**Vacuum suction gripper for small robot arms**

**Who and why**
- Small automation shops order it from our catalogue to move thin panels that fingers would mark or bend.
- The grip pattern changes with each customer's panel. This brief covers the first one.

**The panel**
- 250 × 200 mm, up to 1.5 kg, lifted at 5 m/s² with a safety factor of 2.
- Touch only two strips, 20 mm wide, along the long edges, centrelines 170 mm apart.
- Hold it at least every 60 mm, and within 25 mm of each end.
- Parts up to 25 mm tall stand in the middle 140 mm.
- Edges bow by 3 mm and slope by up to 10°.

**Fits to**
- Our robot flange plate: 69.6 mm disc, index notch 2 mm deep, 90° rim groove 3 mm deep, centred 9.3 mm above its lower face.
- One 10 mm air hose, 4.5 bar, at times 6 bar.
- One 24 V cable, M8 four-pin (IEC 61076-2-104), IO-Link.

**Targets**
- At most 300 × 215 × 150 mm and 900 g.
- At most 200 l/min of free air at 4.5 bar.
- Grips within 0.5 s; lets go when the air is switched off.
- Under 75 dB(A) at 1 m.
- Bears a hand's push of 100 N.
- Shows the vacuum in digits, can be set on the tool and read by phone, and stands a damp cloth. This unit comes off whole, as we also sell it alone.
- Whatever makes the vacuum can be cleaned with the tool on the robot.

**Business**
- 250 a year; parts and labour at most €600.
- We are a small robot-tooling workshop. No mould or die may serve only one customer's pattern, and one fitter assembles with hand tools.

**Design reasoning**

**What the panel asks for**

The lift sets the suction: 1.5 kg × (9.81 + 5) m/s² × 2 = 44 N. To hold within 25 mm of each end of a 250 mm panel, a row must span at least 200 mm. Four cups would then stand 67 mm apart, over the 60 mm limit, so I take five a row at 52 mm, which spans 208 mm. Two rows make ten cups, and each owes 4.4 N.

The 20 mm strip limits the lip, and I make it 17.2 mm across. For the rating I don't count the whole lip, only the mean circle of the folds above it: (12.8 + 9.4)/2 − 0.9 = 10.2 mm. At 0.6 bar below ambient that gives 81.7 mm² × 0.06 N/mm² = 4.9 N a cup, 49 N in all. The margin is small, but it lies on top of the factor of 2.

A flat cup would seal on the strip but couldn't follow a 3 mm bow. Ten spring plungers could, at the price of ten sliding seals. A bellows is guide, spring and seal in one piece, so I use a silicone bellows with a softer silicone lip. The lip is half cured first, and the bellows is moulded onto it. A bead inside each waist keeps the folds round under vacuum. These moulds serve every pattern, at 2,500 cups a year.

**A frame that is also the piping**

The obvious frame is an aluminium plate with ten hoses. A plain one, 6 mm thick over the 231.5 × 193.5 mm boss pattern, weighs 0.73 kg. With some 0.26 kg of vacuum generators it is past 900 g. A thinner or pocketed plate could meet the mass, but the fitter would still have twenty hose ends to make up. An injection-moulded body is light, but a €30,000 mould spread over 250 tools is €120 each, a fifth of the cost limit, and it would serve one pattern only.

So the body is one nylon powder print in PA12. Ten tubes, 12.8 mm outside and 8.6 mm bore, leave a hollow hub and bend down into ten bosses. They are frame and air ways at once, and a new pattern is a new print file. Each passage has an open end through which the powder is blown out.

The lift hardly loads them. The corner tube stands 92 mm out from the hub: 4.4 N × 92 mm / 164 mm³ = 2.5 MPa. The hand's push matters more, so honeycomb webs tie the tubes together, 4 mm thick along the rows and 4.6 mm at the sides. I estimate 26 MPa in a side web at 100 N. The tubes arch, which leaves more than 30 mm over the panel's middle with the cups pressed in.

**Making vacuum from one hose**

A pump would add a motor, its mass and a valve to let the panel go. Ejectors have no motor and need only the air hose. I use two-stage ones: both stages draw while the cups are filling with vacuum, then a rubber flap shuts the second and the first pulls on to 0.6 bar.

A 1.3 mm throat has 1.33 mm². At 5.5 bar absolute it passes about 0.197 l/s per mm² and bar, which is 86 l/min, or 81 after losses. Two use 162 l/min. One ejector for the same flow needs a throat 1.41 times as wide. If its lengths grow with it, the 98 mm cartridge becomes nearly 140 mm long, almost half of the 300 mm that the whole tool may take. So two short ones lie side by side, 40 mm apart, mostly under the robot ring.

Each cartridge is a turned aluminium drive nozzle, an acetal mixing nozzle and an acetal diffuser, joined by M18 × 1 threads. O-rings part pressure, suction and exhaust in a stepped bore. Printed nylon is too rough to seal on, so all sixteen O-ring seats in the body are reamed in a jig. The cartridge stops on a shoulder, and a turned cap behind it screws into a glued aluminium bush, so cleaning doesn't wear a thread in the printed body. With the cap off, a groove in the diffuser's tail stands clear of the head for fingers or a fork. A foam-lined silencer screws into each cap.

There is no non-return valve. With the air off, the cups vent back through the ejectors and let go, without a second hose. The price is that a lost supply drops the panel.

**Joints that must not leak**

A cup's fitting screws into a brass G1/8 insert sunk 3.8 mm in its boss. Its O-ring seals in the reamed mouth in front of the insert, so neither thread nor knurl has to be tight. The air inlet follows the same idea. A bonded bush carries the G1/4 thread, with an O-ring behind the bond. At 6 bar the thrust is 254 mm² × 0.6 MPa = 153 N, or 0.4 MPa on the glue.

The flange plate drops into a 70 mm socket, 17 mm deep, clocked by a rib. Three M5 cone-point screws run in self-tapping brass inserts. Their axes lie 9.0 mm above the floor and the plate's groove lies at 9.3 mm, so the cones bear on the lower flank and wedge the plate down. The tool hangs by form, not by friction.

**The vacuum switch**

It is sold alone too, so it is a closed unit with its own port and plug, 65 mm long and 17.6 mm wide. It lies on the front of the head with its face tilted up by 35°. Base and cover are printed PA12: at this volume a mould isn't worth its cost, and plastic lets the phone's field through, where an aluminium case would block it. Grey lacquer closes the pores. One polyester membrane runs over keys and lamp and laps the display pane, so there is no gap round a button. Pressure cell, digits, key switches and M8 plug are bought. Four looped leads let the board be plugged in outside the housing. One M3 screw and a printed retainer hold the switch.

**Building it**

The body is blown clear, dyed, sealed and reamed. Inserts and bushes go in, then the switch, its retainer and the inlet. The cartridges are built on the bench and pushed in from the right, followed by caps and silencers. The cups come next and the clamp screws last. Each tool is then run on a flat plate to set its switch points.

**Check against the brief**

- Lift: not shown yet. The sum gives 49 N against 44 N, at 0.6 bar and with the load shared evenly. The load on the worst-placed cup must be worked out before release. The vacuum reached (at least 44.4 N / 817 mm² = 0.054 N/mm², or 0.54 bar), an off-centre load and sideways acceleration are to be tested.
- Strips, spacing, ends: met; 17.2 mm lips, 52 mm apart, end cups 21 mm from the panel's ends.
- Room over the middle: met, more than 30 mm for parts of 25 mm.
- Bow and slope: to be tested. I expect about 4 mm from the folds and 12° of tilt.
- Size: met, 273 × 193.5 × 135 mm of the 300 × 215 × 150 mm allowed.
- Mass: I estimate 0.7 to 0.8 kg; to be weighed.
- Air: met by calculation, 162 l/min against 200.
- Grip time and noise: to be tested.
- Release: met by the open path through the ejectors; its time is to be tested.
- 6 bar: the inlet bond bears 0.4 MPa, but the glue's strength on sealed PA12 isn't shown and must be measured before release; the printed gallery is to be pressure-tested.
- Hand's push: to be tested, above all on the silencers' ends, which lever on bushes glued into nylon.
- Flange plate, hose, plug: met; a 70 mm socket for the 69.6 mm disc, a 2 mm rib for its notch, a push-in fitting for 10 mm hose and a four-pin M8 plug.
- Display, keys, removal of the switch: met, with three digits, two keys and one screw. IO-Link, phone reading and the damp cloth are to be tested. The board's parts for the first two aren't in the model yet and must be drawn first.
- Cleaning on the robot: met, from one side.
- Cost: not costed. The print without a mould, the repeated turned parts and the shared cup moulds serve it. Parts and the fitter's hours must still be added up against the €600.
- One fitter, hand tools: the joints are screwed, pushed, heat-set, glued or soldered, which suits both; a trial build has to confirm it.
- Pattern tooling: met; only the reaming jig follows the pattern.

Two weak spots remain. Lost air drops the load, so the robot's valve must stay open in a protective stop. A torn hose would still drop it, so the tool may not be put to use until a guard keeps people out of the panel's path. The guard follows the arm's reach and stands in the customer's robot cell, so it is no part of the tool: the instructions in the box demand both it and the valve before the first lift.

And all cups share one chamber, so one uncovered cup lowers the vacuum in the other nine. These hold the panel's bare 22 N down to 22.2 N / (9 × 81.7 mm²) = 0.030 N/mm², or 0.30 bar (the full 44.4 N is just out of their reach, at 9 × 4.9 N = 44.1 N). At 0.30 bar a plain 3.5 mm bore in the cup fitting would let in some 107 l/min, two thirds as much as the air that drives the ejectors. So each fitting has a throttle, 1.3 mm wide and 1 mm long, which lets in 15 l/min. I expect the ejectors to draw that at 0.30 bar. Before the tool is released, it must be tested with one cup uncovered, and for its grip and release times, as the throttles slow both.

design.py (build123d, millimetres) builds the pieces and their assembly, and ends with product, the parts list, where each made piece names the folder of its shop programs. Its other words: bodies: what moves as one, the first standing still; joins: how the copies of a body hold; joints: a tree, each at 0 in the pose drawn; holds_by: the pair that keeps a setting, or hand, or load; stops: copies that meet at the end of a range; springs: their two ends; cables: drawn only; order: each copy with the way it comes from, and how far; show: about six seconds of the product at work; stands: false if it is held, hung or bolted down; mounted: what a wall, door or bench holds; part_of: the larger machine; carries: the load of its use; yearly: how many are made in a year; spec: the ratings, loads, sizes and flows of such a product; turn: leaves its place by turning; tools: tool points with their payload. Part 1 of 2:

FILE: design.py
"""Printed vacuum gripper with two built-in ejectors, ten bellows cups and a digital vacuum switch."""

from math import atan2, cos, degrees, hypot, radians, sin, tan

from build123d import *


# ---- Threads: major diameter and pitch
G18 = (9.73, 0.907)  # G1/8, ISO 228
G14 = (13.16, 1.337)  # G1/4, ISO 228
M18, M20, M27, M28 = (18, 1), (20, 1), (27, 1.5), (28, 1)  # ISO 261, fine

# ---- Cup pattern: two rows of five, lips on z = 0
CUP_PITCH, ROW_Y, CUPS_IN_ROW = 52, 85, 5
ROW_X = CUP_PITCH * (CUPS_IN_ROW - 1) / 2
ROW = [CUP_PITCH * k - ROW_X for k in range(CUPS_IN_ROW)]
CUPS = [(x, y) for y in (-ROW_Y, ROW_Y) for x in ROW]

# ---- Body: bosses, tubes and webs
BOSS_D, BOSS_GROOVE_D = 23.5, 18.5
BOSS_Z, BOSS_GROOVE_Z, BOSS_TOP, BOSS_BLEND = 23.5, (27, 31), 36, 1.5
TUBE_D = 12.8
TUBE_BORE = 8.6
ARCH = [(0.2, 77), (0.7, 65.5), (1, 50), (1, 34)]  # Bezier points of every tube: share of the way to its boss, height
FRONT_WEB, SIDE_WEB = 4, 4.6  # a side web bears a hand's 100 N at 26 MPa
WEB_Z, WEB_CROWN = 40, 8  # their lower edge, and how far the side webs arch between the rows
CELL_PITCH, FRONT_RIB, SIDE_RIB = 10.3, 1.2, 1.5
FRONT_PLANE, FRONT_SLOPE, FRONT_CELL_ROW = (0, -60, 60), 40, 8.5  # windows and cells are laid out on these planes
SIDE_PLANE, SIDE_SLOPE, SIDE_CELL_ROW = (-75, 0, 62), 22, 9.2
FRONT_WALL_LEAN = 47  # of the front cells' walls, from the upright
INNER_WINDOW = [(11, 12.7), (18.5, 13), (29, -6), (37, -23), (11.3, -23)]
OUTER_WINDOW = [(41.5, 15), (63.5, -3.5), (83.2, -22.5), (61.2, -22.5), (52.5, -4.5)]
SIDE_WINDOW = [(-63, -24), (0, -21.5), (63, -24), (21, 28), (-21, 28)]
FRONT_CELLS = [(-53.4, -1), (-15.8, -4.3), (19.6, -1.6), (63.8, -11.8)]  # one cell of each window, left to right
SIDE_CELL = (10, -4.7)

# ---- Body: hub, head and ring
HUB_D, HUB_TOP = 84, 86
HUB_Z = 61.5  # its underside
JET_Y, JET_Z = 20, 98.5  # the two ejector axes
JETS = (-JET_Y, JET_Y)
BARREL_R, HEAD_RIGHT = 17.5, 44
LOBE_Y, LOBE_Z = 50, 99  # the axis of the switch in front, and of the air inlet behind
LOBE_FRONT_X = -33
LOBE_REAR_X = -20
CHEEK = [(-58, 111.5, 85, 9.5), (-43, 114.5, 82, 11.3), (LOBE_REAR_X, 116.5, 80, 11.8)]  # x, top, bottom, radius of the lobes
CHEEK_PLAN = [(-57, 0), (-53.5, 33), (-42, 63)]
SHELF_PLAN = [(LOBE_REAR_X, -38), (-26, -41), (LOBE_FRONT_X, -41.5)]  # the cheek runs on behind the switch, up to the ring
RING_D, RING_BORE = 86.5, 70
RING_Z, RING_FLOOR, RING_TOP, RING_BLEND = 109.5, 118, 135, 1.5
PAD_ANGLE, PAD_FLAT = -73, 38.8
LABEL, LABEL_Z = (36.5, 17), 120.5
INDEX_D, INDEX_ANGLE, INDEX_OUT, INDEX_LEAD = 8, -78, 2, 1.2  # the rib that clocks the flange plate, and the cone that leads the plate's notch onto it
# The socket takes the maker's flange plate, an accessory for each robot (ISO 9409-1 on its far side): 69.6 across, notched for the rib, with a
# 90 degree groove 3 deep, 9.3 above its face. The screws' cones go 2.1 into that groove and wedge the plate onto the floor, so the tool hangs
# by form and not by friction. At 0.5 N m a screw gives 500 N: 6 MPa on its insert's flanks and 9 MPa at the ring's root
CLAMP_ANGLES, CLAMP_Z, CLAMP_TIP = (0, 110, -110), 127, 35.2
CLAMP_D, CLAMP_LENGTH, CLAMP_POINT_D, CLAMP_TRAVEL = 5, 18, 1.2, 3.2
RING_INSERT, RING_INSERT_PITCH, RING_INSERT_HOLE = (8, 7), 1, 7.1  # diameter, length; it cuts its own thread, driven in from outside
RING_RECESS = (9.5, 1)  # diameter, depth

# ---- Body: air ways and seats
WALL = 3.2
HUB_ROOF, HUB_DOME, NECK_D = 82.5, 73, 36
CHAMBER_X, CHAMBER_R = (-19, 20), 14.3
SEAT_D, NOSE_SEAT_D = 22, 14  # printed a little small, and reamed to these sizes
SHOULDER_X, SUPPLY_X = -24, -44
GALLERY_X, GALLERY_D = -37.5, 8
SENSE_WAY, SENSE_D = [(-41.3, -LOBE_Y, LOBE_Z), (-39, -37, 90.5), (-28, -33, 89), (-16, -28, 91.5)], 4
PORT_SEAT_D, PORT_SEAT_DEPTH = 8, 8
CUP_INSERT, RETAINER_INSERT = (12, 7), (4, 5)
# A cup's fitting tightens on its sunken insert. Its O-ring seals in the reamed mouth in front of that, so neither thread nor knurl has to be tight
CUP_SEAT_D, CUP_INSERT_AT, CUP_SEAT_DEPTH = 13.5, 3.8, 4.3
# The inlet's bush is bonded (153 N at 6 bar: 0.4 MPa), and sealed to the body by an O-ring in a reamed seat behind the bond
INLET_SEAT_D, INLET_BOND, INLET_BUSH_LENGTH, INLET_FLANGE = 18, 7, 11.5, (20, 1.5)
DRILL_POINT = tan(radians(31))  # depth of a 118 degree point for each millimetre of radius

# ---- Suction cup
HEX, HEX_HIGH = 14, 6
FITTING_GAP, FITTING_GROOVE, FITTING_THREAD, FITTING_BORE, FITTING_WAY = 1.5, 2.2, 6.5, 3.5, 5.5
FITTING_THROTTLE = 1.3  # an uncovered cup lets in 15 l/min at 0.31 bar, where the other nine still hold 22 N
FITTING_Z = BOSS_Z - FITTING_GAP
BARB_NECK, BARB_D, BARB_AT, BARB_LENGTH = 6.4, 8, 3.5, 6
CUP_TOP = FITTING_Z - HEX_HIGH
COLLAR_D, FOLD_D, WAIST_D, LIP_D = 14, 12.8, 9.4, 17.2
FOLD_Z = (9.8, 8.2, 6.6, 5, 3.4, 2)  # collar's foot, waist, fold, waist, fold, mouth
FOLD_WALL = 0.9  # measured radially
WAIST_BEAD = (7.2, 1.2)  # bore and height of the bead inside each waist, which keeps the folds round under vacuum
LIP_KEY = 0.7  # how far the lip's collar follows the last fold
STROKE, LIP_TILT = 5, 12

# ---- Ejector cartridge: 1.3 mm jet, 81 l/min of air at 4.5 bar
CARTRIDGE_D, ROOM_D, SPIGOT, CORD, GROOVE = 21.8, 17, 7, 1.5, 2.15
GROOVE_DEPTH = 0.8 * CORD  # from the seat's wall: 20% squeeze
NOSE_LENGTH, NOSE_GROOVE, NOZZLE_FLANGE, NOZZLE_TIP = 8, -5.5, 4, 20.5
NOZZLE_FEED, NOZZLE_THROAT, NOZZLE_EXIT = 6, 1.3, 1.8
MIXER_BARREL, MIXER_ROOM, MIXER_END = 23, 19, 41
MIXER_THROAT, MIXER_EXIT, SNOUT_D, BEAD_D = 3.2, 4.4, 7, 8
WINDOW_D, WINDOW_AT, WINDOWS = 7, 13.5, 4
VENT_D, VENT_CIRCLE, VENTS = 2.5, 11.4, 8
FLAP, FLAP_LIFT = (7.2, 15.2, 1), 1
DIFFUSER_BARREL, DIFFUSER_ROOM, DIFFUSER_END, DIFFUSER_GROOVE = 30, 20.5, 63, 23
DIFFUSER_THROAT, DIFFUSER_EXIT, TAIL_D = 6.5, 10.5, 16
PULL_D, PULL_GROOVE = 13, (54, 60)  # fingers or a fork draw the cartridge by this groove, against 26 N of greased O-rings
MIXER_X = SHOULDER_X + NOZZLE_FLANGE
FLAP_X = MIXER_X + MIXER_BARREL + SPIGOT
DIFFUSER_X = MIXER_X + MIXER_BARREL

# ---- Holder cap and silencer
BUSH_FLANGE_D, BUSH_FLANGE = 33, 1.2
BUSH_D, BUSH_LENGTH = 29.8, 11
CAP_D, CAP_BAND, CAP_SWELL_D, CAP_NECK_D, CAP_NECK, CAP_LENGTH, CAP_OGIVE = 32, 6, 30.5, 24.6, 29, 36, 85
CAP_SPIGOT, CAP_BORE, CAP_THREAD = 12, 19, 10
NECK_OD, NECK_LENGTH, CONE_END, CONE_BLEND, SILENCER_D, SILENCER_LENGTH = 24.2, 12.5, 18, 3, 30.5, 76
SILENCER_SPIGOT, SILENCER_THROAT, SILENCER_NECK_BORE = 8, 15, 21
END_RING, END_RING_THREAD, END_RING_NOSE_D, END_RING_CHAMFER = 7.5, 4.5, 26.6, 0.7  # its nose tightens on a shoulder
END_RING_SEAT, END_RING_TAPPED, LINER_AT = SILENCER_LENGTH - END_RING, END_RING_THREAD + 1.5, 19.5
LINER = (14, 26, END_RING_SEAT - LINER_AT)
PIN_HOLE_D, PIN_HOLE_CIRCLE, PIN_HOLE_DEPTH = 2.5, 20.5, 2.5
CAP_X = HEAD_RIGHT + BUSH_FLANGE
SILENCER_X = CAP_X + CAP_LENGTH

# ---- Vacuum switch, in its own frame: x along it, z out of its face, the origin on the port's axis
SWITCH_TILT = 35
SWITCH_X, COVER_X, RAMP = (-31, 34), (-22.5, 27), 1.7
SWITCH_WIDTH, FACE_Z, END_Z = 17.6, 9, 8.3
BACK_Z, FLOOR, SKIN, PLATE_Z = -7.5, 1.5, 1.2, 6.9
FACE_X, FOIL, FOIL_RECESS = 2, (42.5, 14.6, 0.3), 0.5
DISPLAY, DIGIT_PITCH = (23.4, 9.4), 7.8
PANE, PANE_THICK = (25, 11.4), 0.8
MEMBRANE = 0.1  # one film closes the face over keys and lamp, and laps the pane; it adds 0.7 N to a key's 4 N
KEY_D, KEY_X, KEY_TRAVEL = 6.3, (FACE_X - 16.4, FACE_X + 16.4), 0.25
KEY_STEM_D = 5.4
KEY_WASHER, KEY_WASHER_GAP = (KEY_STEM_D, 8.7, 1.5), 1  # foam, squeezed by a third: it keeps the key on its switch with 0.4 N
LAMP, LAMP_Y = (5, 2), 5.4
LAMP_HOLE = (4, 1.6)
BOARD, BOARD_Z = (48.5, 14.6, 1), 1.6
BOARD_X = sum(COVER_X) / 2
BOARD_TOP = BOARD_Z + BOARD[2]
POST = (2, 1.8)  # the four corner posts that clamp the board
DIGIT, TACT, CELL, SOCKET = (6.9, 10, 3.75), (4.2, 3.2, 2.5), (3.3, 3, 2.75), (4.25, 6, 2.9)
DIGIT_X = [FACE_X + k * DIGIT_PITCH for k in (-1, 0, 1)]
CELL_X, CELL_BOSS_D, SOCKET_X = -18, 8, 21
CELL_WAIST, CELL_SEAL, CELL_SEAT_D = (1.9, 1.2, 2.3), (1.8, 0.8), 3.175  # the MS5837's groove (diameter, from, to) and its O-ring, squeezed by a fifth in a 1/8 inch reamed bore
PORT_COLLAR_D = 14
PORT_STUB, PORT_SPIGOT, PORT_GROOVE, PORT_BORE = (6, 6), 6.5, -4.3, 2
PLUG_COLLAR, PLUG_LENGTH = (9, 4.5), 10.5  # M8 x 1 plug, IEC 61076-2-104
PLUG_STUB, PLUG_FLAT = (7, 6), 2.7  # the flat clocks the plug and takes the nut's torque
RETAINER_END = SWITCH_X[1] + PLUG_COLLAR[1]
RETAINER_FACE, RETAINER_PLAN = 7, [(24.5, 9), (24.5, 12.4), (36.3, 12.4), (RETAINER_END, 8), (RETAINER_END, -9.3), (34, -9.3), (34, 9)]
RETAINER_GLAND = 2.1  # legs of the corner in which it squeezes an O-ring by 18%: 45 N hold the switch against its lug, and the plug end down
RETAINER_BACK, RETAINER_SCREW, RETAINER_GRIP = -17.5, (-3, -13), 3.5
PLAY, GLUE = 0.25, 0.2  # a side, beside printed faces
SWITCH_PLAY, SWITCH_LEDGE = 0.5, 8  # behind the switch and at its plug end; that end lies flat on a ledge, so it neither rolls nor sinks

UP = (Align.CENTER, Align.CENTER, Align.MIN)
SWITCH = Location((0, -LOBE_Y, LOBE_Z), (90 - SWITCH_TILT, 0, 0))


def along_x(x, y=0, z=0):
    """A place whose z runs along +x, with its x along +y."""
    return Plane((x, y, z), x_dir=(0, 1, 0), z_dir=(1, 0, 0)).location


def radial(angle, radius):
    """A place on a clamp screw's axis, its z pointing outward."""
    return Rot(0, 0, angle) * along_x(radius, 0, CLAMP_Z)


def turned(corners, rounds=()):
    """A solid of revolution about z. A corner is (radius, z), or (radius, z, R) if an arc leads to it; rounds are (corner, R)."""
    with BuildPart() as solid:
        with BuildSketch(Plane.XZ) as section:
            with BuildLine():
                for start, end in zip(corners, corners[1:] + corners[:1]):
                    RadiusArc(start[:2], end[:2], -end[2]) if len(end) == 3 else Line(start[:2], end)
            make_face()
            for index, radius in rounds:
                fillet(section.vertices().sort_by_distance(corners[index])[0], radius)
        revolve(axis=Axis.Z)
    return solid.part


def sleeve(bore, outside, length):
    with BuildPart() as solid:
        with BuildSketch():
            Circle(outside / 2)
            Circle(bore / 2, mode=Mode.SUBTRACT)
        extrude(amount=length)
    return solid.part


# ================================================================ Body
def arch(reach, crown=0):
    """The centre line of a tube that ends at that distance from the ring's axis, in the XZ plane."""
    return Edge.make_bezier(*[(share * reach, 0, z + crown * (share == 1)) for share, z in ARCH])


def station(line, miss):
    """The place along a line at which miss(point) is nearest to nothing."""
    return min((k / 400 for k in range(400)), key=lambda t: abs(miss(line @ t)))


def tube(x, y, diameter, start):
    """A tube from the radius start to the boss at x, y."""
    line = arch(hypot(x, y))
    path = line.trim(station(line, lambda p: p.X - start), 1).rotate(Axis.Z, degrees(atan2(y, x)))
    with BuildPart() as solid:
        with BuildSketch(Plane(path @ 0, x_dir=(-y, x, 0), z_dir=path % 0)):
            Circle(diameter / 2)
        sweep(path=path)
    return solid.part


def leg(x, y):
    """A tube, blended into its boss."""
    r, groove, (low, high) = BOSS_D / 2, BOSS_GROOVE_D / 2, BOSS_GROOVE_Z
    with BuildPart() as solid:
        with Locations((x, y)):
            add(turned([(0, BOSS_Z), (r, BOSS_Z), (r, low), (groove, low + 0.6), (groove, high - 0.6), (r, high), (r, BOSS_TOP), (0, BOSS_TOP)],
                       [(1, 0.8), (2, 0.6), (3, 1), (4, 1), (5, 1), (6, 3.2)]))
        add(tube(x, y, TUBE_D, HUB_D / 2 - 6))
        fillet(solid.faces().filter_by(Plane.XY).sort_by(Axis.Z)[-1].inner_wires()[0].edges(), BOSS_BLEND)
    return solid.part


def cells(window, origin, row, rib):
    """The openings of a honeycomb inside a window's corners, with one cell at origin."""
    across, wide = CELL_PITCH - rib, row * 4 / 3 - rib / cos(radians(30))
    hexagon = [(wide / 2, 0), (wide / 4, across / 2), (-wide / 4, across / 2), (-wide / 2, 0), (-wide / 4, -across / 2), (wide / 4, -across / 2)]
    with BuildSketch() as pattern:
        with Locations(*[(origin[0] + i * row, origin[1] + (j + i % 2 / 2) * CELL_PITCH) for i in range(-8, 9) for j in range(-4, 5)]):
            Polygon(*hexagon, align=None)
        add(Face(Wire.make_polygon(window)), mode=Mode.INTERSECT)
    return [face for face in pattern.faces() if 2 * face.area / face.outer_wire().length > 0.8]  # slivers would clog with powder and stay shut


def web(reach, half_width, thick, crown, turn, plane, openings, through):
    """A honeycomb web that follows the arch between two corner tubes."""
    last = station(arch(reach), lambda p: p.Z - WEB_Z)
    steps = [last * sin(radians(6 * k)) / sin(radians(72)) for k in range(13)]
    with BuildPart() as panel:
        for y, rise in ((-half_width - thick, 0), (0, crown), (half_width + thick, 0)):
            line = arch(reach, rise)
            skins = [[line @ t + (line % t).cross(Vector(0, side * thick / 2, 0)) for t in steps] for side in (1, -1)]
            with BuildSketch(Plane.XZ.offset(y)):
                with BuildLine():
                    for skin in skins:
                        Spline(*[(p.X, p.Z) for p in skin])
                    for end in (0, -1):
                        Line(*[(skin[end].X, skin[end].Z) for skin in skins])
                make_face()
        loft()
        with BuildSketch():
            Polygon((0, 0), (2 * reach, -2 * half_width), (2 * reach, 2 * half_width), align=None)
        extrude(amount=RING_TOP, mode=Mode.INTERSECT)
    with BuildPart() as pierced:
        add(panel.part.rotate(Axis.Z, turn))
        extrude([plane * face for face in openings], amount=15, dir=through, both=True, mode=Mode.SUBTRACT)
    return pierced.part


def canopy():
    """The front row of tubes and bosses with its web, and the left web."""
    front = Plane(FRONT_PLANE, x_dir=(1, 0, 0), z_dir=(0, -sin(radians(FRONT_SLOPE)), cos(radians(FRONT_SLOPE))))
    side = Plane(SIDE_PLANE, x_dir=(0, -1, 0), z_dir=(-sin(radians(SIDE_SLOPE)), 0, cos(radians(SIDE_SLOPE))))
    windows = [[(-x, y) for x, y in window] for window in (OUTER_WINDOW, INNER_WINDOW)] + [INNER_WINDOW, OUTER_WINDOW]
    front_cells = [face for window, cell in zip(windows, FRONT_CELLS) for face in cells(window, cell, FRONT_CELL_ROW, FRONT_RIB)]
    return [web(ROW_Y, ROW_X, FRONT_WEB, 0, -90, front, front_cells, Vector(0, 0, 1).rotate(Axis.X, FRONT_WALL_LEAN)),
            web(ROW_X, ROW_Y, SIDE_WEB, WEB_CROWN, 180, side, cells(SIDE_WINDOW, SIDE_CELL, SIDE_CELL_ROW, SIDE_RIB), side.z_dir),
            *[leg(x, -ROW_Y) for x in ROW]]


def cheek():
    """The left end of the head, which runs out into a lobe in front and one behind."""
    top_lean, low_lean = radians(5), radians(15)
    middle, shoulder, tip = CHEEK_PLAN
    with BuildPart() as solid:
        for x, top, bottom, r in CHEEK:
            high = (LOBE_Y + r * sin(top_lean), LOBE_Z + r * cos(top_lean))
            low = (LOBE_Y + r * sin(low_lean), LOBE_Z - r * cos(low_lean))
            with BuildSketch(along_x(x)):
                with BuildLine():
                    Spline((-high[0], high[1]), (-JET_Y, top - 0.7), (0, top), (JET_Y, top - 0.7), high, tangents=[(1, tan(top_lean)), (1, -tan(top_lean))])
                    Spline((-low[0], low[1]), (0, bottom), low, tangents=[(1, -tan(low_lean)), (1, tan(low_lean))])
                    for way in (1, -1):
                        ThreePointArc((way * high[0], high[1]), (way * (LOBE_Y + r), LOBE_Z), (way * low[0], low[1]))
                make_face()
        loft()
        with BuildSketch():
            with BuildLine():
                ThreePointArc((shoulder[0], -shoulder[1]), middle, shoulder)
                Polyline(shoulder, tip, (LOBE_REAR_X, tip[1]), *SHELF_PLAN, (LOBE_FRONT_X, -tip[1]), (tip[0], -tip[1]), (shoulder[0], -shoulder[1]))
            make_face()
        extrude(amount=RING_TOP, mode=Mode.INTERSECT)
        left = solid.faces().filter_by(lambda face: face.normal_at().X < -0.8)
        fillet([edge for edge in left.edges() if abs(edge.tangent_at().Z) < 0.999 or edge.geom_type != GeomType.LINE], 1.2)
    return solid.part


def ring():
    """The socket for the robot's flange plate, with its label pad; still solid."""
    normal = Vector(1, 0).rotate(Axis.Z, PAD_ANGLE)
    with BuildPart() as solid:
        with BuildSketch(Plane.XY.offset(RING_Z)) as outline:
            Circle(RING_D / 2)
            with PolarLocations(PAD_FLAT + 5, 1, PAD_ANGLE):
                Rectangle(10, RING_D, mode=Mode.SUBTRACT)
            fillet(outline.vertices().filter_by(lambda v: v.Y < -1), 3)
        extrude(amount=RING_TOP - RING_Z)
        fillet(solid.edges().group_by(Axis.Z)[-1], 1.5)
        fillet(solid.edges().group_by(Axis.Z)[0], 1)
        with BuildSketch(Plane(normal * PAD_FLAT + (0, 0, LABEL_Z), x_dir=(-normal.Y, normal.X, 0), z_dir=normal)):
            RectangleRounded(*LABEL, 1.5)
        extrude(amount=-0.5, mode=Mode.SUBTRACT)
    return solid.part


def head_top():
    """Cheek and ring, blended where they meet."""
    with BuildPart() as solid:
        add([cheek(), ring()])
        fillet(solid.edges().filter_by(GeomType.BSPLINE).sort_by_distance((-RING_D / 2, 0, RING_FLOOR))[0], RING_BLEND)
    return solid.part


def socket_room():
    """The ring's bore with its lead-in, less the index rib."""
    r, rib = RING_BORE / 2, INDEX_D / 2
    with BuildPart() as room:
        add(turned([(0, RING_FLOOR), (r, RING_FLOOR), (r, RING_TOP - 0.7), (r + 0.8, RING_TOP + 0.1), (0, RING_TOP + 0.1)], [(1, 0.8)]))
        with PolarLocations(r + rib - INDEX_OUT, 1, INDEX_ANGLE):
            add(turned([(0, RING_FLOOR - 1), (rib, RING_FLOOR - 1), (rib, RING_TOP - INDEX_LEAD), (rib - INDEX_LEAD - 1, RING_TOP + 1), (0, RING_TOP + 1)]), mode=Mode.SUBTRACT)
    return room.part


def insert_hole(size, bore):
    """The hole of a heat-set insert, along +z from its mouth, running out into a narrower way."""
    r, depth = size[0] / 2, size[1]
    return turned([(0, 0), (r + 0.3, 0), (r, 0.3), (r, depth), (bore / 2, depth), (bore / 2, depth + 1), (0, depth + 1)])


def cup_port():
    """A boss's hole along +z from its mouth: the O-ring's reamed seat, the insert's hole, and the way into the tube."""
    seat, r, way, end = CUP_SEAT_D / 2, CUP_INSERT[0] / 2, TUBE_BORE / 2 - 0.3, CUP_INSERT_AT + CUP_INSERT[1]
    return turned([(0, 0), (seat + 0.3, 0), (seat, 0.5), (seat, CUP_SEAT_DEPTH), (r, CUP_SEAT_DEPTH + (seat - r) * DRILL_POINT), (r, end),
                   (G18[0] / 2, end), (way, end + 1), (0, end + 1)])


def inlet_seat():
    """The hole of the inlet's bush along +z from its mouth: bond, lead-in and the O-ring's reamed seat."""
    seat, depth = INLET_SEAT_D / 2, INLET_BUSH_LENGTH + 0.5
    return turned([(0, 0), (seat + GLUE + 0.3, 0), (seat + GLUE, 0.5), (seat + GLUE, INLET_BOND), (seat, INLET_BOND + 0.6), (seat, depth), (0, depth + seat * DRILL_POINT)])


def ejector_seat():
    """The stepped bore of one ejector, along z = the product's x: supply pocket, shoulder, seat and the bush's hole."""
    nose, seat, bush = NOSE_SEAT_D / 2, SEAT_D / 2, BUSH_D / 2 + GLUE
    step = HEAD_RIGHT - BUSH_LENGTH - 0.5
    return turned([(0, SUPPLY_X - nose * DRILL_POINT), (nose, SUPPLY_X), (nose, SHOULDER_X - 1.2), (nose + 0.7, SHOULDER_X), (seat + PLAY, SHOULDER_X),
                   (seat + PLAY, CHAMBER_X[0] + 1), (seat, CHAMBER_X[0] + 1), (seat, step - 1.5), (seat + 0.8, step), (bush, step),
                   (bush, HEAD_RIGHT - 0.3), (bush + 0.3, HEAD_RIGHT), (0, HEAD_RIGHT)])


def air_ways():
    """The vacuum side (hub, neck, chamber, sensing way) and the supply gallery."""
    r, port = HUB_D / 2 - WALL, PORT_SEAT_D / 2
    with BuildPart() as ways:
        add(turned([(0, HUB_DOME + WALL), (12, HUB_DOME + WALL), (r - 3, HUB_Z + WALL), (r, HUB_Z + WALL), (r, HUB_ROOF - 4), (r - 10, HUB_ROOF), (NECK_D / 2, HUB_ROOF), (NECK_D / 2, JET_Z), (0, JET_Z)]))
        with BuildSketch(along_x(CHAMBER_X[0], 0, JET_Z)):
            SlotCenterToCenter(2 * JET_Y, 2 * CHAMBER_R)
        extrude(amount=CHAMBER_X[1] - CHAMBER_X[0])
        with Locations(*[along_x(0, y, JET_Z) for y in JETS]):
            add(ejector_seat())
        with Locations(along_x(LOBE_FRONT_X, -LOBE_Y, LOBE_Z)):
            add(turned([(0, 0), (0, -PORT_SEAT_DEPTH - port * DRILL_POINT), (port, -PORT_SEAT_DEPTH), (port, -1), (port + 0.6, 0)]))
        path = Edge.make_spline([Vector(p) for p in SENSE_WAY])
        with BuildSketch(Plane(path @ 0, z_dir=path % 0)):
            Circle(SENSE_D / 2)
        sweep(path=path)
        with Locations(along_x(LOBE_REAR_X, LOBE_Y, LOBE_Z) * Rot(180, 0, 0)):
            add(inlet_seat())
            Cylinder(GALLERY_D / 2 + 1.5, LOBE_REAR_X - GALLERY_X + GALLERY_D / 2 + 0.5, align=UP)
        with BuildSketch(Plane.XZ.offset(JET_Y)), Locations((GALLERY_X, JET_Z)):
            Circle(GALLERY_D / 2)
        extrude(amount=-JET_Y - LOBE_Y)
    return ways.part


def make_body():
    r, seat = HUB_D / 2, BACK_Z - SWITCH_PLAY
    with BuildPart() as body:
        # Hub, dished from below
        add(turned([(0, HUB_DOME), (11, HUB_DOME), (r - WALL - 4, HUB_Z), (r, HUB_Z), (r, HUB_TOP - 4.5), (r - 12, HUB_TOP), (0, HUB_TOP)], [(3, 3), (4, 3)]))
        # Tubes, bosses and webs; the rear half is the front half turned round
        half = canopy()
        add(half + [part.rotate(Axis.Z, 180) for part in half])
        # Head: the ejectors' barrel, the seat behind the switch, the cheek and the ring
        with BuildSketch(along_x(HEAD_RIGHT, 0, JET_Z)):
            SlotCenterToCenter(2 * JET_Y, 2 * BARREL_R)
        extrude(amount=LOBE_FRONT_X - 1 - HEAD_RIGHT)
        with BuildSketch(SWITCH * along_x(SWITCH_X[1])):
            Polygon((-SWITCH_WIDTH / 2, seat), (-SWITCH_WIDTH / 2, -14.5), (2, -30), (15, -24), (15, seat), align=None)
        extrude(amount=LOBE_FRONT_X - 1 - SWITCH_X[1])
        add(head_top())
        # The switch's room, and the ledge under its plug end
        with Locations(SWITCH * Location((LOBE_FRONT_X, 0, seat))):
            Box(SWITCH_X[1] - LOBE_FRONT_X, SWITCH_WIDTH + 2 * SWITCH_PLAY, FACE_Z - seat, align=(Align.MIN, Align.CENTER, Align.MIN), mode=Mode.SUBTRACT)
        with Locations(SWITCH * Location((SWITCH_X[1], 0, seat))):
            Box(SWITCH_LEDGE, SWITCH_WIDTH, SWITCH_PLAY, align=(Align.MAX, Align.CENTER, Align.MIN))
        add(socket_room(), mode=Mode.SUBTRACT)
        # Air ways
        add(air_ways(), mode=Mode.SUBTRACT)
        add([tube(x, y, TUBE_BORE, r - 8) for x, y in CUPS], mode=Mode.SUBTRACT)
        with Locations(*[(x, y, BOSS_Z) for x, y in CUPS]):
            add(cup_port(), mode=Mode.SUBTRACT)
        # Holes of the inserts
        with Locations(*[radial(angle, RING_D / 2) for angle in CLAMP_ANGLES]):
            CounterBoreHole(RING_INSERT_HOLE / 2, RING_RECESS[0] / 2, RING_RECESS[1], (RING_D - RING_BORE) / 2 + 1)
        with Locations(SWITCH * along_x(SWITCH_X[1], *RETAINER_SCREW) * Rot(180, 0, 0)):
            add(insert_hole(RETAINER_INSERT, 3.2), mode=Mode.SUBTRACT)
    return body.part


# ================================================================ Suction cup
def male(thread, start, length, way=1):
    """Corners of a threaded spigot that stands on a shoulder at start: relief, thread and chamfer, from the shoulder outward."""
    r, pitch = thread[0] / 2, thread[1]
    root, relief = r - round(0.75 * pitch, 1), 2 if pitch < 1.5 else 3.15
    return [(root, start), (root, start + way * relief), (r, start + way * relief), (r, start + way * (length - r + root)), (root, start + way * length)]


def grooved(r, seat, start):
    """Corners of an O-ring groove, ISO 3601-2, in a diameter that slides into seat."""
    root = seat / 2 - GROOVE_DEPTH
    return [(r, start), (root, start), (root, start + GROOVE), (r, start + GROOVE)]


FITTING_CORNER = HEX / 2 / cos(radians(30))
FITTING_BARB = [(BARB_NECK / 2 - 0.3, -HEX_HIGH - BARB_LENGTH), (BARB_D / 2, -HEX_HIGH - BARB_AT - 0.5), (BARB_D / 2, -HEX_HIGH - BARB_AT),
                (BARB_NECK / 2, -HEX_HIGH - BARB_AT), (BARB_NECK / 2, -HEX_HIGH)]
FITTING_HEAD = [(HEX / 2, -HEX_HIGH), (FITTING_CORNER + 0.1, -HEX_HIGH + 0.7), (FITTING_CORNER + 0.1, -0.7), (HEX / 2, 0)]
FITTING_PILOT, FITTING_SHOULDER = CUP_SEAT_D / 2 - 0.1, FITTING_GAP + CUP_INSERT_AT
FITTING_TOP = FITTING_SHOULDER + FITTING_THREAD
FITTING_STUD = [(FITTING_PILOT, 0), *grooved(FITTING_PILOT, CUP_SEAT_D, FITTING_GROOVE), (FITTING_PILOT, FITTING_SHOULDER - 0.3), (FITTING_PILOT - 0.3, FITTING_SHOULDER),
                *male(G18, FITTING_SHOULDER, FITTING_THREAD)]
FITTING_WAY_END = 1 - HEX_HIGH / 2
FITTING_BORE_END = FITTING_WAY_END - 3  # the throttle is what the two drills leave between them, 1 mm long


def make_cup_fitting():
    way, bore, throttle = FITTING_WAY / 2, FITTING_BORE / 2, FITTING_THROTTLE / 2
    inside = [(way, FITTING_TOP), (way, FITTING_WAY_END), (throttle, FITTING_WAY_END - (way - throttle) * DRILL_POINT),
              (throttle, FITTING_BORE_END + (bore - throttle) * DRILL_POINT), (bore, FITTING_BORE_END), (bore, -HEX_HIGH - BARB_LENGTH)]
    with BuildPart() as fitting:
        add(turned(FITTING_BARB + FITTING_HEAD + FITTING_STUD + inside))
        with BuildSketch():
            RegularPolygon(HEX / 2, 6, major_radius=False)
        extrude(amount=HEX_HIGH + BARB_LENGTH, both=True, mode=Mode.INTERSECT)
    return fitting.part


def waist_bead(z):
    """Corners of the bead inside the waist at that height, from the top down."""
    bore, half = WAIST_BEAD[0] / 2, WAIST_BEAD[1] / 2
    root = WAIST_D / 2 - FOLD_WALL + half * (FOLD_D - WAIST_D) / 2 / (FOLD_Z[1] - FOLD_Z[2])
    return [(root, z + half), (bore, z + half), (bore, z - half), (root, z - half)]


def bellows_faces():
    """The bellows' corners outside and inside, both from the top down."""
    radii = (COLLAR_D / 2, WAIST_D / 2, FOLD_D / 2, WAIST_D / 2, FOLD_D / 2, WAIST_D / 2 + 0.5)
    grip, barb = BARB_NECK / 2 - 0.3, BARB_D / 2 + 0.2  # the collar is stretched 10% on the fitting's neck
    outside = [(COLLAR_D / 2, CUP_TOP), *zip(radii, FOLD_Z)]
    folds = [corner for r, z in outside[2:] for corner in (waist_bead(z) if r == WAIST_D / 2 else [(r - FOLD_WALL, z)])]
    inside = [(grip, CUP_TOP), (grip, CUP_TOP - BARB_AT), (barb, CUP_TOP - BARB_AT), (barb + 1, FOLD_Z[0]), *folds]
    return outside, inside


def make_cup_bellows():
    outside, inside = bellows_faces()
    last = len(outside) + len(inside) - 1
    with BuildPart() as bellows:
        add(turned(outside[::-1] + inside, [(1, 1), (2, 0.4), (3, 1), (4, 0.4), (5, 1.4), (6, 0.5), *[(last - k, 0.4 if k in (1, 6) else 0.5) for k in range(1, 12)]]))
    return bellows.part


def lip_faces():
    """The lip's corners above and below, both from the middle outward."""
    mouth, seat = WAIST_D / 2 + 0.5 - FOLD_WALL, FOLD_Z[-1]
    # The bellows is vulcanised onto the seat and the keyed collar: 53 mm2 of bond, at 0.25 MPa when the rim lets go at 13 N
    above = [(mouth - 0.6, seat + 1.2), (mouth + 0.2, seat + 1.2), (mouth + 0.6, seat + LIP_KEY), (mouth, seat), (mouth + 1.2, seat), (LIP_D / 2, 0.45)]
    below = [(mouth - 0.6, seat - 0.7), (mouth + 1, seat - 0.7), (LIP_D / 2 - 0.4, 0), (LIP_D / 2, 0)]
    return above, below


def make_suction_cup_lip():
    above, below = lip_faces()
    with BuildPart() as lip:
        add(turned(below + above[::-1]))
    return lip.part


# ================================================================ Ejector
def female(thread, mouth, length, bore, way=1):
    """Corners of a tapped mouth, from the face inward."""
    r = thread[0] / 2
    return [(r + 0.2, mouth), (r, mouth + way * 0.2), (r, mouth + way * length), (bore / 2, mouth + way * length)]


NOSE_R, BARREL = NOSE_SEAT_D / 2 - 0.1, CARTRIDGE_D / 2
NOZZLE_CONE = NOZZLE_FLANGE + SPIGOT
NOZZLE_FEED_END, NOZZLE_THROAT_END = 11.5, 16
NOZZLE_NOSE = [(NOSE_R - 0.5, -NOSE_LENGTH), (NOSE_R, -NOSE_LENGTH + 1), *grooved(NOSE_R, NOSE_SEAT_D, NOSE_GROOVE), (NOSE_R, 0), (BARREL - 0.5, 0), (BARREL, 0.5)]
NOZZLE_FRONT = [(BARREL, NOZZLE_FLANGE), *male(M18, NOZZLE_FLANGE, SPIGOT), (4.5, NOZZLE_CONE), (1.7, NOZZLE_TIP)]


def make_drive_nozzle():
    feed, throat, mouth = NOZZLE_FEED / 2, NOZZLE_THROAT / 2, NOZZLE_EXIT / 2
    inside = [(mouth, NOZZLE_TIP), (mouth, NOZZLE_THROAT_END + (mouth - throat) * DRILL_POINT), (throat, NOZZLE_THROAT_END),
              (throat, NOZZLE_FEED_END + (feed - throat) * DRILL_POINT), (feed, NOZZLE_FEED_END), (feed, -NOSE_LENGTH)]
    with BuildPart() as nozzle:
        add(turned(NOZZLE_NOSE + NOZZLE_FRONT + inside))
    return nozzle.part


MIXER_SEAT = MIXER_BARREL + SPIGOT
MIXER_BEAD = MIXER_SEAT + FLAP[2] + FLAP_LIFT
MIXER_OUTSIDE = [(BARREL - 0.3, 0), (BARREL, 0.3), (BARREL, MIXER_BARREL), *male(M18, MIXER_BARREL, SPIGOT), (SNOUT_D / 2, MIXER_SEAT), (SNOUT_D / 2, MIXER_BEAD),
                 (BEAD_D / 2, MIXER_BEAD), (BEAD_D / 2, MIXER_BEAD + 1), (3.2, MIXER_END)]
MIXER_FLARE = [(MIXER_EXIT / 2, MIXER_END), (MIXER_THROAT / 2, MIXER_END - 8)]
MIXER_MOUTH = 5.5  # its 60 degree entry cone


def make_mixing_nozzle():
    entry = [(MIXER_THROAT / 2, MIXER_ROOM + (MIXER_MOUTH - MIXER_THROAT) / 2 / tan(radians(30))), (MIXER_MOUTH / 2, MIXER_ROOM), (ROOM_D / 2, MIXER_ROOM)]
    with BuildPart() as nozzle:
        add(turned(MIXER_OUTSIDE + MIXER_FLARE + entry + female(M18, 0, SPIGOT + 1, ROOM_D)[::-1]))
        # Suction windows
        with Locations((0, 0, WINDOW_AT)), PolarLocations(0, WINDOWS), Locations(Rot(0, 90, 0)):
            Cylinder(WINDOW_D / 2, CARTRIDGE_D, align=UP, mode=Mode.SUBTRACT)
        # The second stage draws through these, past the flap
        with Locations((0, 0, MIXER_ROOM)), PolarLocations(VENT_CIRCLE / 2, VENTS):
            Cylinder(VENT_D / 2, MIXER_SEAT - MIXER_ROOM, align=UP, mode=Mode.SUBTRACT)
    return nozzle.part


def make_ejector_flap():
    return sleeve(*FLAP)


DIFFUSER_OUTSIDE = [(BARREL - 0.3, 0), (BARREL, 0.3), *grooved(BARREL, SEAT_D, DIFFUSER_GROOVE)]
DIFFUSER_TAIL = [(BARREL, DIFFUSER_BARREL - 0.3), (BARREL - 0.3, DIFFUSER_BARREL), (TAIL_D / 2, DIFFUSER_BARREL), (TAIL_D / 2, PULL_GROOVE[0]), (PULL_D / 2, PULL_GROOVE[0]),
                 (PULL_D / 2, PULL_GROOVE[1]), (TAIL_D / 2, PULL_GROOVE[1]), (TAIL_D / 2, DIFFUSER_END - 1), (TAIL_D / 2 - 0.6, DIFFUSER_END)]
DIFFUSER_FLARE = [(DIFFUSER_EXIT / 2, DIFFUSER_END), (DIFFUSER_THROAT / 2, DIFFUSER_END - 20)]
DIFFUSER_MOUTH = 9.5  # its 60 degree entry cone


def make_diffuser():
    entry = [(DIFFUSER_THROAT / 2, DIFFUSER_ROOM + (DIFFUSER_MOUTH - DIFFUSER_THROAT) / 2 / tan(radians(30))), (DIFFUSER_MOUTH / 2, DIFFUSER_ROOM), (ROOM_D / 2, DIFFUSER_ROOM)]
    with BuildPart() as diffuser:
        add(turned(DIFFUSER_OUTSIDE + DIFFUSER_TAIL + DIFFUSER_FLARE + entry + female(M18, 0, SPIGOT + 1, ROOM_D)[::-1]))
    return diffuser.part


BUSH_OUTSIDE = [(BUSH_D / 2 - 0.4, -BUSH_LENGTH), (BUSH_D / 2, -BUSH_LENGTH + 0.4), (BUSH_D / 2, 0), (BUSH_FLANGE_D / 2, 0), (BUSH_FLANGE_D / 2, BUSH_FLANGE)]


def make_ejector_bush():
    r = M27[0] / 2
    with BuildPart() as bush:
        add(turned(BUSH_OUTSIDE + [(r + 0.2, BUSH_FLANGE), (r, BUSH_FLANGE - 0.2), (r, -BUSH_LENGTH)]))
    return bush.part


INLET_BUSH_R, INLET_GROOVE = INLET_SEAT_D / 2 - 0.1, -INLET_BOND - 1 - GROOVE
INLET_BUSH_OUTSIDE = [(INLET_BUSH_R - 0.4, -INLET_BUSH_LENGTH), (INLET_BUSH_R, 0.7 - INLET_BUSH_LENGTH), *grooved(INLET_BUSH_R, INLET_SEAT_D, INLET_GROOVE),
                      (INLET_BUSH_R, 0), (INLET_FLANGE[0] / 2, 0), (INLET_FLANGE[0] / 2, INLET_FLANGE[1])]


def make_inlet_bush():
    r = G14[0] / 2
    with BuildPart() as bush:
        add(turned(INLET_BUSH_OUTSIDE + [(r + 0.2, INLET_FLANGE[1]), (r, INLET_FLANGE[1] - 0.2), (r, -INLET_BUSH_LENGTH)]))
    return bush.part


CAP_OUTSIDE = [(CAP_D / 2 - 0.3, 0), (CAP_D / 2, 0.3), (CAP_D / 2, CAP_BAND), (CAP_SWELL_D / 2, CAP_BAND + 1), (CAP_NECK_D / 2, CAP_NECK, CAP_OGIVE),
               (CAP_NECK_D / 2, CAP_LENGTH - 0.3), (CAP_NECK_D / 2 - 0.3, CAP_LENGTH)]


def make_holder_cap():
    with BuildPart() as cap:
        add(turned(male(M27, 0, CAP_SPIGOT, -1)[::-1] + CAP_OUTSIDE + female(M20, CAP_LENGTH, CAP_THREAD, CAP_BORE, -1) + [(CAP_BORE / 2, -CAP_SPIGOT)]))
    return cap.part


CONE_SLOPE = atan2((SILENCER_D - NECK_OD) / 2, CONE_END - NECK_LENGTH)
CONE_TANGENT = CONE_BLEND * tan(CONE_SLOPE / 2)
SILENCER_OUTSIDE = [(NECK_OD / 2 - 0.3, 0), (NECK_OD / 2, 0.3), (NECK_OD / 2, NECK_LENGTH),
                    (SILENCER_D / 2 - CONE_TANGENT * sin(CONE_SLOPE), CONE_END - CONE_TANGENT * cos(CONE_SLOPE)), (SILENCER_D / 2, CONE_END + CONE_TANGENT, CONE_BLEND),
                    (SILENCER_D / 2, SILENCER_LENGTH - 0.4), (SILENCER_D / 2 - 0.4, SILENCER_LENGTH)]
SILENCER_NECK_END = 3.5
SILENCER_ROOM = [((M28[0] - M28[1]) / 2, END_RING_SEAT), (LINER[1] / 2, END_RING_SEAT), (LINER[1] / 2, LINER_AT), (SILENCER_NECK_BORE / 2, LINER_AT)]
END_RING_OUTSIDE = [(END_RING_NOSE_D / 2, 0), (END_RING_NOSE_D / 2, END_RING - END_RING_THREAD), (M28[0] / 2, END_RING - END_RING_THREAD + END_RING_CHAMFER),
                    (M28[0] / 2, END_RING - END_RING_CHAMFER), (M28[0] / 2 - END_RING_CHAMFER, END_RING)]


def make_silencer_shell():
    neck, throat = SILENCER_NECK_BORE / 2, SILENCER_THROAT / 2
    inside = [*SILENCER_ROOM, (neck, SILENCER_NECK_END), (throat, SILENCER_NECK_END - (neck - throat) * DRILL_POINT), (throat, -SILENCER_SPIGOT)]
    with BuildPart() as shell:
        add(turned(male(M20, 0, SILENCER_SPIGOT, -1)[::-1] + SILENCER_OUTSIDE + female(M28, SILENCER_LENGTH, END_RING_TAPPED, M28[0] - M28[1], -1) + inside))
    return shell.part


def make_silencer_liner():
    return sleeve(*LINER)


def make_silencer_end_ring():
    with BuildPart() as end:
        add(turned([(LINER[0] / 2, 0), *END_RING_OUTSIDE, (LINER[0] / 2, END_RING)]))
        # Holes for a pin spanner
        with Locations((0, 0, END_RING - PIN_HOLE_DEPTH)), PolarLocations(PIN_HOLE_CIRCLE / 2, 2):
            Cylinder(PIN_HOLE_D / 2, PIN_HOLE_DEPTH, align=UP, mode=Mode.SUBTRACT)
    return end.part


# ================================================================ Vacuum switch
INNER_WIDTH = SWITCH_WIDTH - 2 * SKIN
FOIL_Z = FACE_Z - FOIL_RECESS
CELL_SEAL_Z, CELL_BOSS_TOP, CELL_SEAT_DEPTH = BOARD_Z - (CELL_WAIST[1] + CELL_WAIST[2]) / 2, BOARD_Z - 0.9, 4


def corner_posts():
    """Where the base's and the cover's posts meet the board's corners."""
    return GridLocations(COVER_X[1] - COVER_X[0] - POST[0], INNER_WIDTH - 2 * PLAY - POST[1], 2, 2)


def make_switch_base():
    length, floor = COVER_X[1] - COVER_X[0], BACK_Z + FLOOR
    way, stub_end = CELL_BOSS_TOP - CELL_SEAT_DEPTH + 0.6, SWITCH_X[0] + PORT_STUB[1]
    with BuildPart() as base:
        with BuildSketch(along_x(SWITCH_X[0])), Locations((0, (BACK_Z + END_Z) / 2)):
            RectangleRounded(SWITCH_WIDTH, END_Z - BACK_Z, 1)
        extrude(amount=SWITCH_X[1] - SWITCH_X[0])
        with Locations((BOARD_X, 0, floor)):
            Box(length, SWITCH_WIDTH, FACE_Z - floor, align=UP, mode=Mode.SUBTRACT)
            # A rim that locates the cover, and the board's posts
            Box(length, INNER_WIDTH - 2 * PLAY, 1.5, align=UP)
            Box(length, INNER_WIDTH - 2 * PLAY - 2, 1.5, align=UP, mode=Mode.SUBTRACT)
            with corner_posts():
                Box(*POST, BOARD_Z - floor, align=UP)
        # The pressure cell's boss, its reamed seat, and the way to the port
        with BuildSketch(Plane.XY.offset(floor)), Locations((CELL_X, 0)):
            Circle(CELL_BOSS_D / 2)
            Rectangle(CELL_X - COVER_X[0], CELL_BOSS_D, align=(Align.MAX, Align.CENTER))
        extrude(amount=CELL_BOSS_TOP - floor)
        r = CELL_SEAT_D / 2
        with Locations((CELL_X, 0, CELL_BOSS_TOP)):
            add(turned([(0, -CELL_SEAT_DEPTH - r * DRILL_POINT), (r, -CELL_SEAT_DEPTH), (r, -0.3), (r + 0.3, 0), (0, 0)]), mode=Mode.SUBTRACT)
        with Locations(along_x(stub_end, 0, way)):
            Cylinder(PORT_BORE / 2, CELL_X - stub_end, align=UP, mode=Mode.SUBTRACT)
        # Glued seats of the port and the plug
        with Locations(along_x(SWITCH_X[0])):
            Cylinder(PORT_STUB[0] / 2 + GLUE, PORT_STUB[1] + 1, align=UP, mode=Mode.SUBTRACT)
        with BuildSketch(along_x(COVER_X[1])):
            Circle(PLUG_STUB[0] / 2 + GLUE)
            with Locations((0, PLUG_FLAT + GLUE)):
                Rectangle(PLUG_STUB[0], 2, align=(Align.CENTER, Align.MIN), mode=Mode.SUBTRACT)
        extrude(amount=SWITCH_X[1] - COVER_X[1], mode=Mode.SUBTRACT)
    return base.part


def face_openings(key_d, lamp):
    """Openings for the two keys and the lamp."""
    with BuildSketch() as openings:
        with Locations(*[(x, 0) for x in KEY_X]):
            Circle(key_d / 2)
        with Locations((KEY_X[1], LAMP_Y)):
            Ellipse(lamp[0] / 2, lamp[1] / 2)
    return openings.sketch


def make_switch_cover():
    left, right, floor = COVER_X[0] + GLUE, COVER_X[1] - GLUE, BACK_Z + FLOOR
    with BuildPart() as cover:
        with BuildSketch(Plane.XZ):
            Polygon((left, floor), (right, floor), (right, END_Z), (right - RAMP, FACE_Z), (left + RAMP, FACE_Z), (left, END_Z), align=None)
        extrude(amount=SWITCH_WIDTH / 2, both=True)
        fillet(cover.edges().filter_by(lambda e: e.center().Z > END_Z and abs(e.center().Y) > 1), 0.6)
        with Locations((BOARD_X, 0, floor)):
            Box(right - left, INNER_WIDTH, PLATE_Z - floor, align=UP, mode=Mode.SUBTRACT)
        with Locations((BOARD_X, 0, BOARD_TOP)), GridLocations(right - left - POST[0], INNER_WIDTH - POST[1], 2, 2):
            Box(*POST, PLATE_Z - BOARD_TOP, align=UP)
        with BuildSketch(Plane.XY.offset(FOIL_Z)), Locations((FACE_X, 0)):
            RectangleRounded(FOIL[0] + 2 * PLAY, FOIL[1] + 2 * PLAY, 0.6)
        extrude(amount=FOIL_RECESS, mode=Mode.SUBTRACT)
        with Locations((FACE_X, 0, FOIL_Z - PANE_THICK)):
            Box(PANE[0] + 2 * GLUE, PANE[1] + 2 * GLUE, PANE_THICK, align=UP, mode=Mode.SUBTRACT)
            Box(*DISPLAY, 2 * PANE_THICK + 1, mode=Mode.SUBTRACT)
        extrude(face_openings(KEY_STEM_D + 0.4, LAMP_HOLE), amount=FACE_Z, mode=Mode.SUBTRACT)
    return cover.part


def make_key_membrane():
    with BuildPart() as membrane:
        with BuildSketch(), Locations((FACE_X, 0)):
            RectangleRounded(*FOIL[:2], 0.5)
            Rectangle(*DISPLAY, mode=Mode.SUBTRACT)
        extrude(amount=MEMBRANE)
    return membrane.part


def make_face_foil():
    with BuildPart() as foil:
        with BuildSketch():
            with Locations((FACE_X, 0)):
                RectangleRounded(*FOIL[:2], 0.5)
                Rectangle(*DISPLAY, mode=Mode.SUBTRACT)
            add(face_openings(KEY_D, LAMP), mode=Mode.SUBTRACT)
        extrude(amount=FOIL[2])
    return foil.part


def make_display_window():
    with BuildPart() as pane:
        with BuildSketch():
            RectangleRounded(*PANE, 0.5)
        extrude(amount=PANE_THICK)
    return pane.part


KEY_Z = BOARD_TOP + TACT[2]
KEY_FLANGE, KEY_HIGH = PLATE_Z - KEY_WASHER_GAP - KEY_Z, FOIL_Z - KEY_Z

KEY_OUTSIDE = [(KEY_WASHER[1] / 2, 0), (KEY_WASHER[1] / 2, KEY_FLANGE), (KEY_STEM_D / 2, KEY_FLANGE), (KEY_STEM_D / 2, KEY_HIGH - 0.5), (1, KEY_HIGH, 5)]


def make_key():
    with BuildPart() as key:
        add(turned([(0, 0), *KEY_OUTSIDE, (0, KEY_HIGH)]))
    return key.part


def make_key_washer():
    return sleeve(*KEY_WASHER)


PORT_R, PORT_COLLAR = PORT_SEAT_D / 2 - 0.1, SWITCH_X[0] - LOBE_FRONT_X
PORT_FRONT = [(PORT_R - 0.5, -PORT_SPIGOT), (PORT_R, -PORT_SPIGOT + 1), *grooved(PORT_R, PORT_SEAT_D, PORT_GROOVE), (PORT_R, 0), (PORT_COLLAR_D / 2 - 0.3, 0), (PORT_COLLAR_D / 2, 0.3)]
PORT_BACK = [(PORT_COLLAR_D / 2, PORT_COLLAR - 0.3), (PORT_COLLAR_D / 2 - 0.3, PORT_COLLAR), (PORT_STUB[0] / 2, PORT_COLLAR),
             (PORT_STUB[0] / 2, PORT_COLLAR + PORT_STUB[1] - 0.4), (PORT_STUB[0] / 2 - 0.4, PORT_COLLAR + PORT_STUB[1])]


def make_switch_port():
    with BuildPart() as port:
        add(turned(PORT_FRONT + PORT_BACK + [(PORT_BORE / 2, PORT_COLLAR + PORT_STUB[1]), (PORT_BORE / 2, -PORT_SPIGOT)]))
    return port.part


def make_switch_board():
    with BuildPart() as board:
        with BuildSketch():
            Rectangle(*BOARD[:2])
        extrude(amount=BOARD[2])
    return board.part


def make_switch_retainer():
    with BuildPart() as retainer:
        with BuildSketch(Plane.XY.offset(RETAINER_FACE)) as plan:
            Polygon(*RETAINER_PLAN[::-1], align=None)
            fillet(plan.vertices().filter_by(lambda v: v.X > SWITCH_X[1] + 1 or v.Y > RETAINER_PLAN[0][1] + 1), 1.5)
        extrude(amount=RETAINER_BACK - RETAINER_FACE)
        # Room for the switch's end, and for the body's seat and barrel
        with Locations((SWITCH_X[1] + SWITCH_PLAY, 0, BACK_Z - SWITCH_PLAY)):
            Box(20, SWITCH_WIDTH + 2 * SWITCH_PLAY, 20, align=(Align.MAX, Align.CENTER, Align.MIN), mode=Mode.SUBTRACT)
        with Locations((SWITCH_X[1], 0, BACK_Z)):
            Box(20, 40, 20, align=(Align.MAX, Align.CENTER, Align.MAX), mode=Mode.SUBTRACT)
        with Locations(SWITCH.inverse() * along_x(0, -JET_Y, JET_Z)):
            Cylinder(BARREL_R + PLAY, HEAD_RIGHT, align=UP, mode=Mode.SUBTRACT)
        # The plug's opening with the O-ring's cone, and the screw's counterbore
        r = PLUG_COLLAR[0] / 2
        with Locations(along_x(SWITCH_X[1])):
            add(turned([(0, 0), (r + RETAINER_GLAND, 0), (r + PLAY, RETAINER_GLAND - PLAY), (r + PLAY, 10), (0, 10)]), mode=Mode.SUBTRACT)
        with Locations(along_x(SWITCH_X[1], *RETAINER_SCREW)):
            add(turned([(0, 0), (1.7, 0), (1.7, RETAINER_GRIP), (3.1, RETAINER_GRIP), (3.1, 10), (0, 10)]), mode=Mode.SUBTRACT)
    return retainer.part


# ================================================================ Bought parts
def make_ring_insert():
    r, length = RING_INSERT[0] / 2, RING_INSERT[1]
    with BuildPart() as insert:
        add(turned([(CLAMP_D / 2, 0), (r - 0.5, 0), (r, 0.5), (r, length), (CLAMP_D / 2, length)]))
    return insert.part


def make_retainer_insert():
    with BuildPart() as insert:
        with Locations((0, 0, -RETAINER_INSERT[1])):
            add(sleeve(3, *RETAINER_INSERT))
    return insert.part


def make_o_ring(bore, cord):
    with BuildPart() as seal:
        Torus((bore + cord) / 2, cord / 2)
    return seal.part


def make_clamp_screw():
    r, tip = CLAMP_D / 2, CLAMP_POINT_D / 2
    with BuildPart() as screw:
        add(turned([(0, -CLAMP_LENGTH), (tip, -CLAMP_LENGTH), (r, r - tip - CLAMP_LENGTH), (r, -0.4), (r - 0.4, 0), (0, 0)]))
        with BuildSketch():
            RegularPolygon(1.25, 6, major_radius=False)
        extrude(amount=-3, mode=Mode.SUBTRACT)
    return screw.part


def make_retainer_screw():
    with BuildPart() as screw:
        add(turned([(0, -8), (1.15, -8), (1.5, -7.64), (1.5, 0), (2.75, 0), (2.75, 2.7), (2.5, 3), (0, 3)]))
        with BuildSketch(Plane.XY.offset(3)):
            RegularPolygon(1.25, 6, major_radius=False)
        extrude(amount=-1.65, mode=Mode.SUBTRACT)
    return screw.part


INLET_WASHER, INLET_THREAD = (13.3, 17.8, 1.5), 8  # the washer seals on the bush's turned face


def make_air_inlet():
    """A straight push-in fitting, G1/4 to 10 mm hose, with a 6 mm key socket inside."""
    with BuildPart() as inlet:
        add(turned([(3, -INLET_THREAD), (G14[0] / 2 - 0.8, -INLET_THREAD), (G14[0] / 2, 0.8 - INLET_THREAD), (G14[0] / 2, 0), (8.2, 0), (8.2, 17), (7.7, 17.5),
                    (6.2, 17.5), (6.2, 19), (7.8, 19), (7.8, 20.5), (5.05, 20.5), (5.05, 3), (3, 3)]))
        with BuildSketch():
            RegularPolygon(8.5, 6, major_radius=False)
            Circle(6, mode=Mode.SUBTRACT)
        extrude(amount=6)
        with BuildSketch():
            RegularPolygon(3.05, 6, major_radius=False)
        extrude(amount=INLET_THREAD, both=True, mode=Mode.SUBTRACT)
    return inlet.part


def make_sensor_plug():
    r, collar, floor = PLUG_STUB[0] / 2, PLUG_COLLAR[0] / 2, PLUG_LENGTH - 6.5
    with BuildPart() as plug:
        add(turned([(0, -PLUG_STUB[1]), (r - 0.4, -PLUG_STUB[1]), (r, 0.4 - PLUG_STUB[1]), (r, 0), (collar, 0), (collar, PLUG_COLLAR[1] - 0.3), (4, PLUG_COLLAR[1]),
                    (4, PLUG_LENGTH - 0.5), (3.5, PLUG_LENGTH), (2.9, PLUG_LENGTH), (2.9, floor), (0, floor)]))
        with Locations((0, PLUG_FLAT, 0)):
            Box(PLUG_STUB[0], 2, PLUG_STUB[1], align=(Align.CENTER, Align.MIN, Align.MAX), mode=Mode.SUBTRACT)
        with Locations((-1.7, -0.5, floor), (1.7, -0.5, floor), (-1.1, 1.45, floor), (1.1, 1.45, floor)):
            Cylinder(0.5, 5, align=UP)
    return plug.part


def make_digit():
    with BuildPart() as digit:
        Box(*DIGIT, align=UP)
        with BuildSketch(Plane.XY.offset(DIGIT[2])):
            with GridLocations(0, 2.55, 1, 3):
                SlotOverall(2.3, 0.55)
            with GridLocations(2.9, 2.55, 2, 2):
                SlotOverall(2, 0.55, rotation=90)
        extrude(amount=-0.15, mode=Mode.SUBTRACT)
    return digit.part


def make_key_switch():
    with BuildPart() as case:
        Box(*TACT[:2], TACT[2] - 0.7, align=UP)
        with Locations((0, 0, TACT[2] - 1.7 - KEY_TRAVEL)):
            Cylinder(1.15, 2, align=UP, mode=Mode.SUBTRACT)
    return case.part


def make_key_switch_plunger():
    with BuildPart() as plunger:
        with Locations((0, 0, TACT[2] - 1.7)):
            Cylinder(1.1, 1.7, align=UP)
    return plunger.part


def make_pressure_cell():
    r, (waist, low, high) = CELL[1] / 2, CELL_WAIST
    with BuildPart() as cell:
        Box(CELL[0], CELL[0], 0.7, align=UP)
        add(turned([(0, 0), (r, 0), (r, low), (waist / 2, low), (waist / 2, high), (r, high), (r, CELL[2]), (0.7, CELL[2]), (0.7, high), (0, high)]))
    return cell.part


def make_lead_socket():
    with BuildPart() as socket:
        Box(*SOCKET, align=UP)
        with Locations((1, 0, 0.4)):
            Box(SOCKET[0], 5, 2.1, align=UP, mode=Mode.SUBTRACT)
    return socket.part


def make_lead_plug():
    with BuildPart() as plug:
        with Locations((1.3, 0, 0.4)):
            Box(SOCKET[0] + 0.6, 5.04, 2.1, align=UP)  # its ribs grip in the socket
    return plug.part


# ================================================================ Assembly
def jets(x):
    return [along_x(x, y, JET_Z) for y in JETS]


def cups(z):
    return [Location((x, y, z)) for x, y in CUPS]


def under_board(x):
    return SWITCH * Location((x, 0, BOARD_Z), (0, 180, 0))


if __name__ == "__main__":
    cup_insert, fitting_seal, fitting, bellows, lip = sleeve(G18[0], *CUP_INSERT), make_o_ring(11, CORD), make_cup_fitting(), make_cup_bellows(), make_suction_cup_lip()
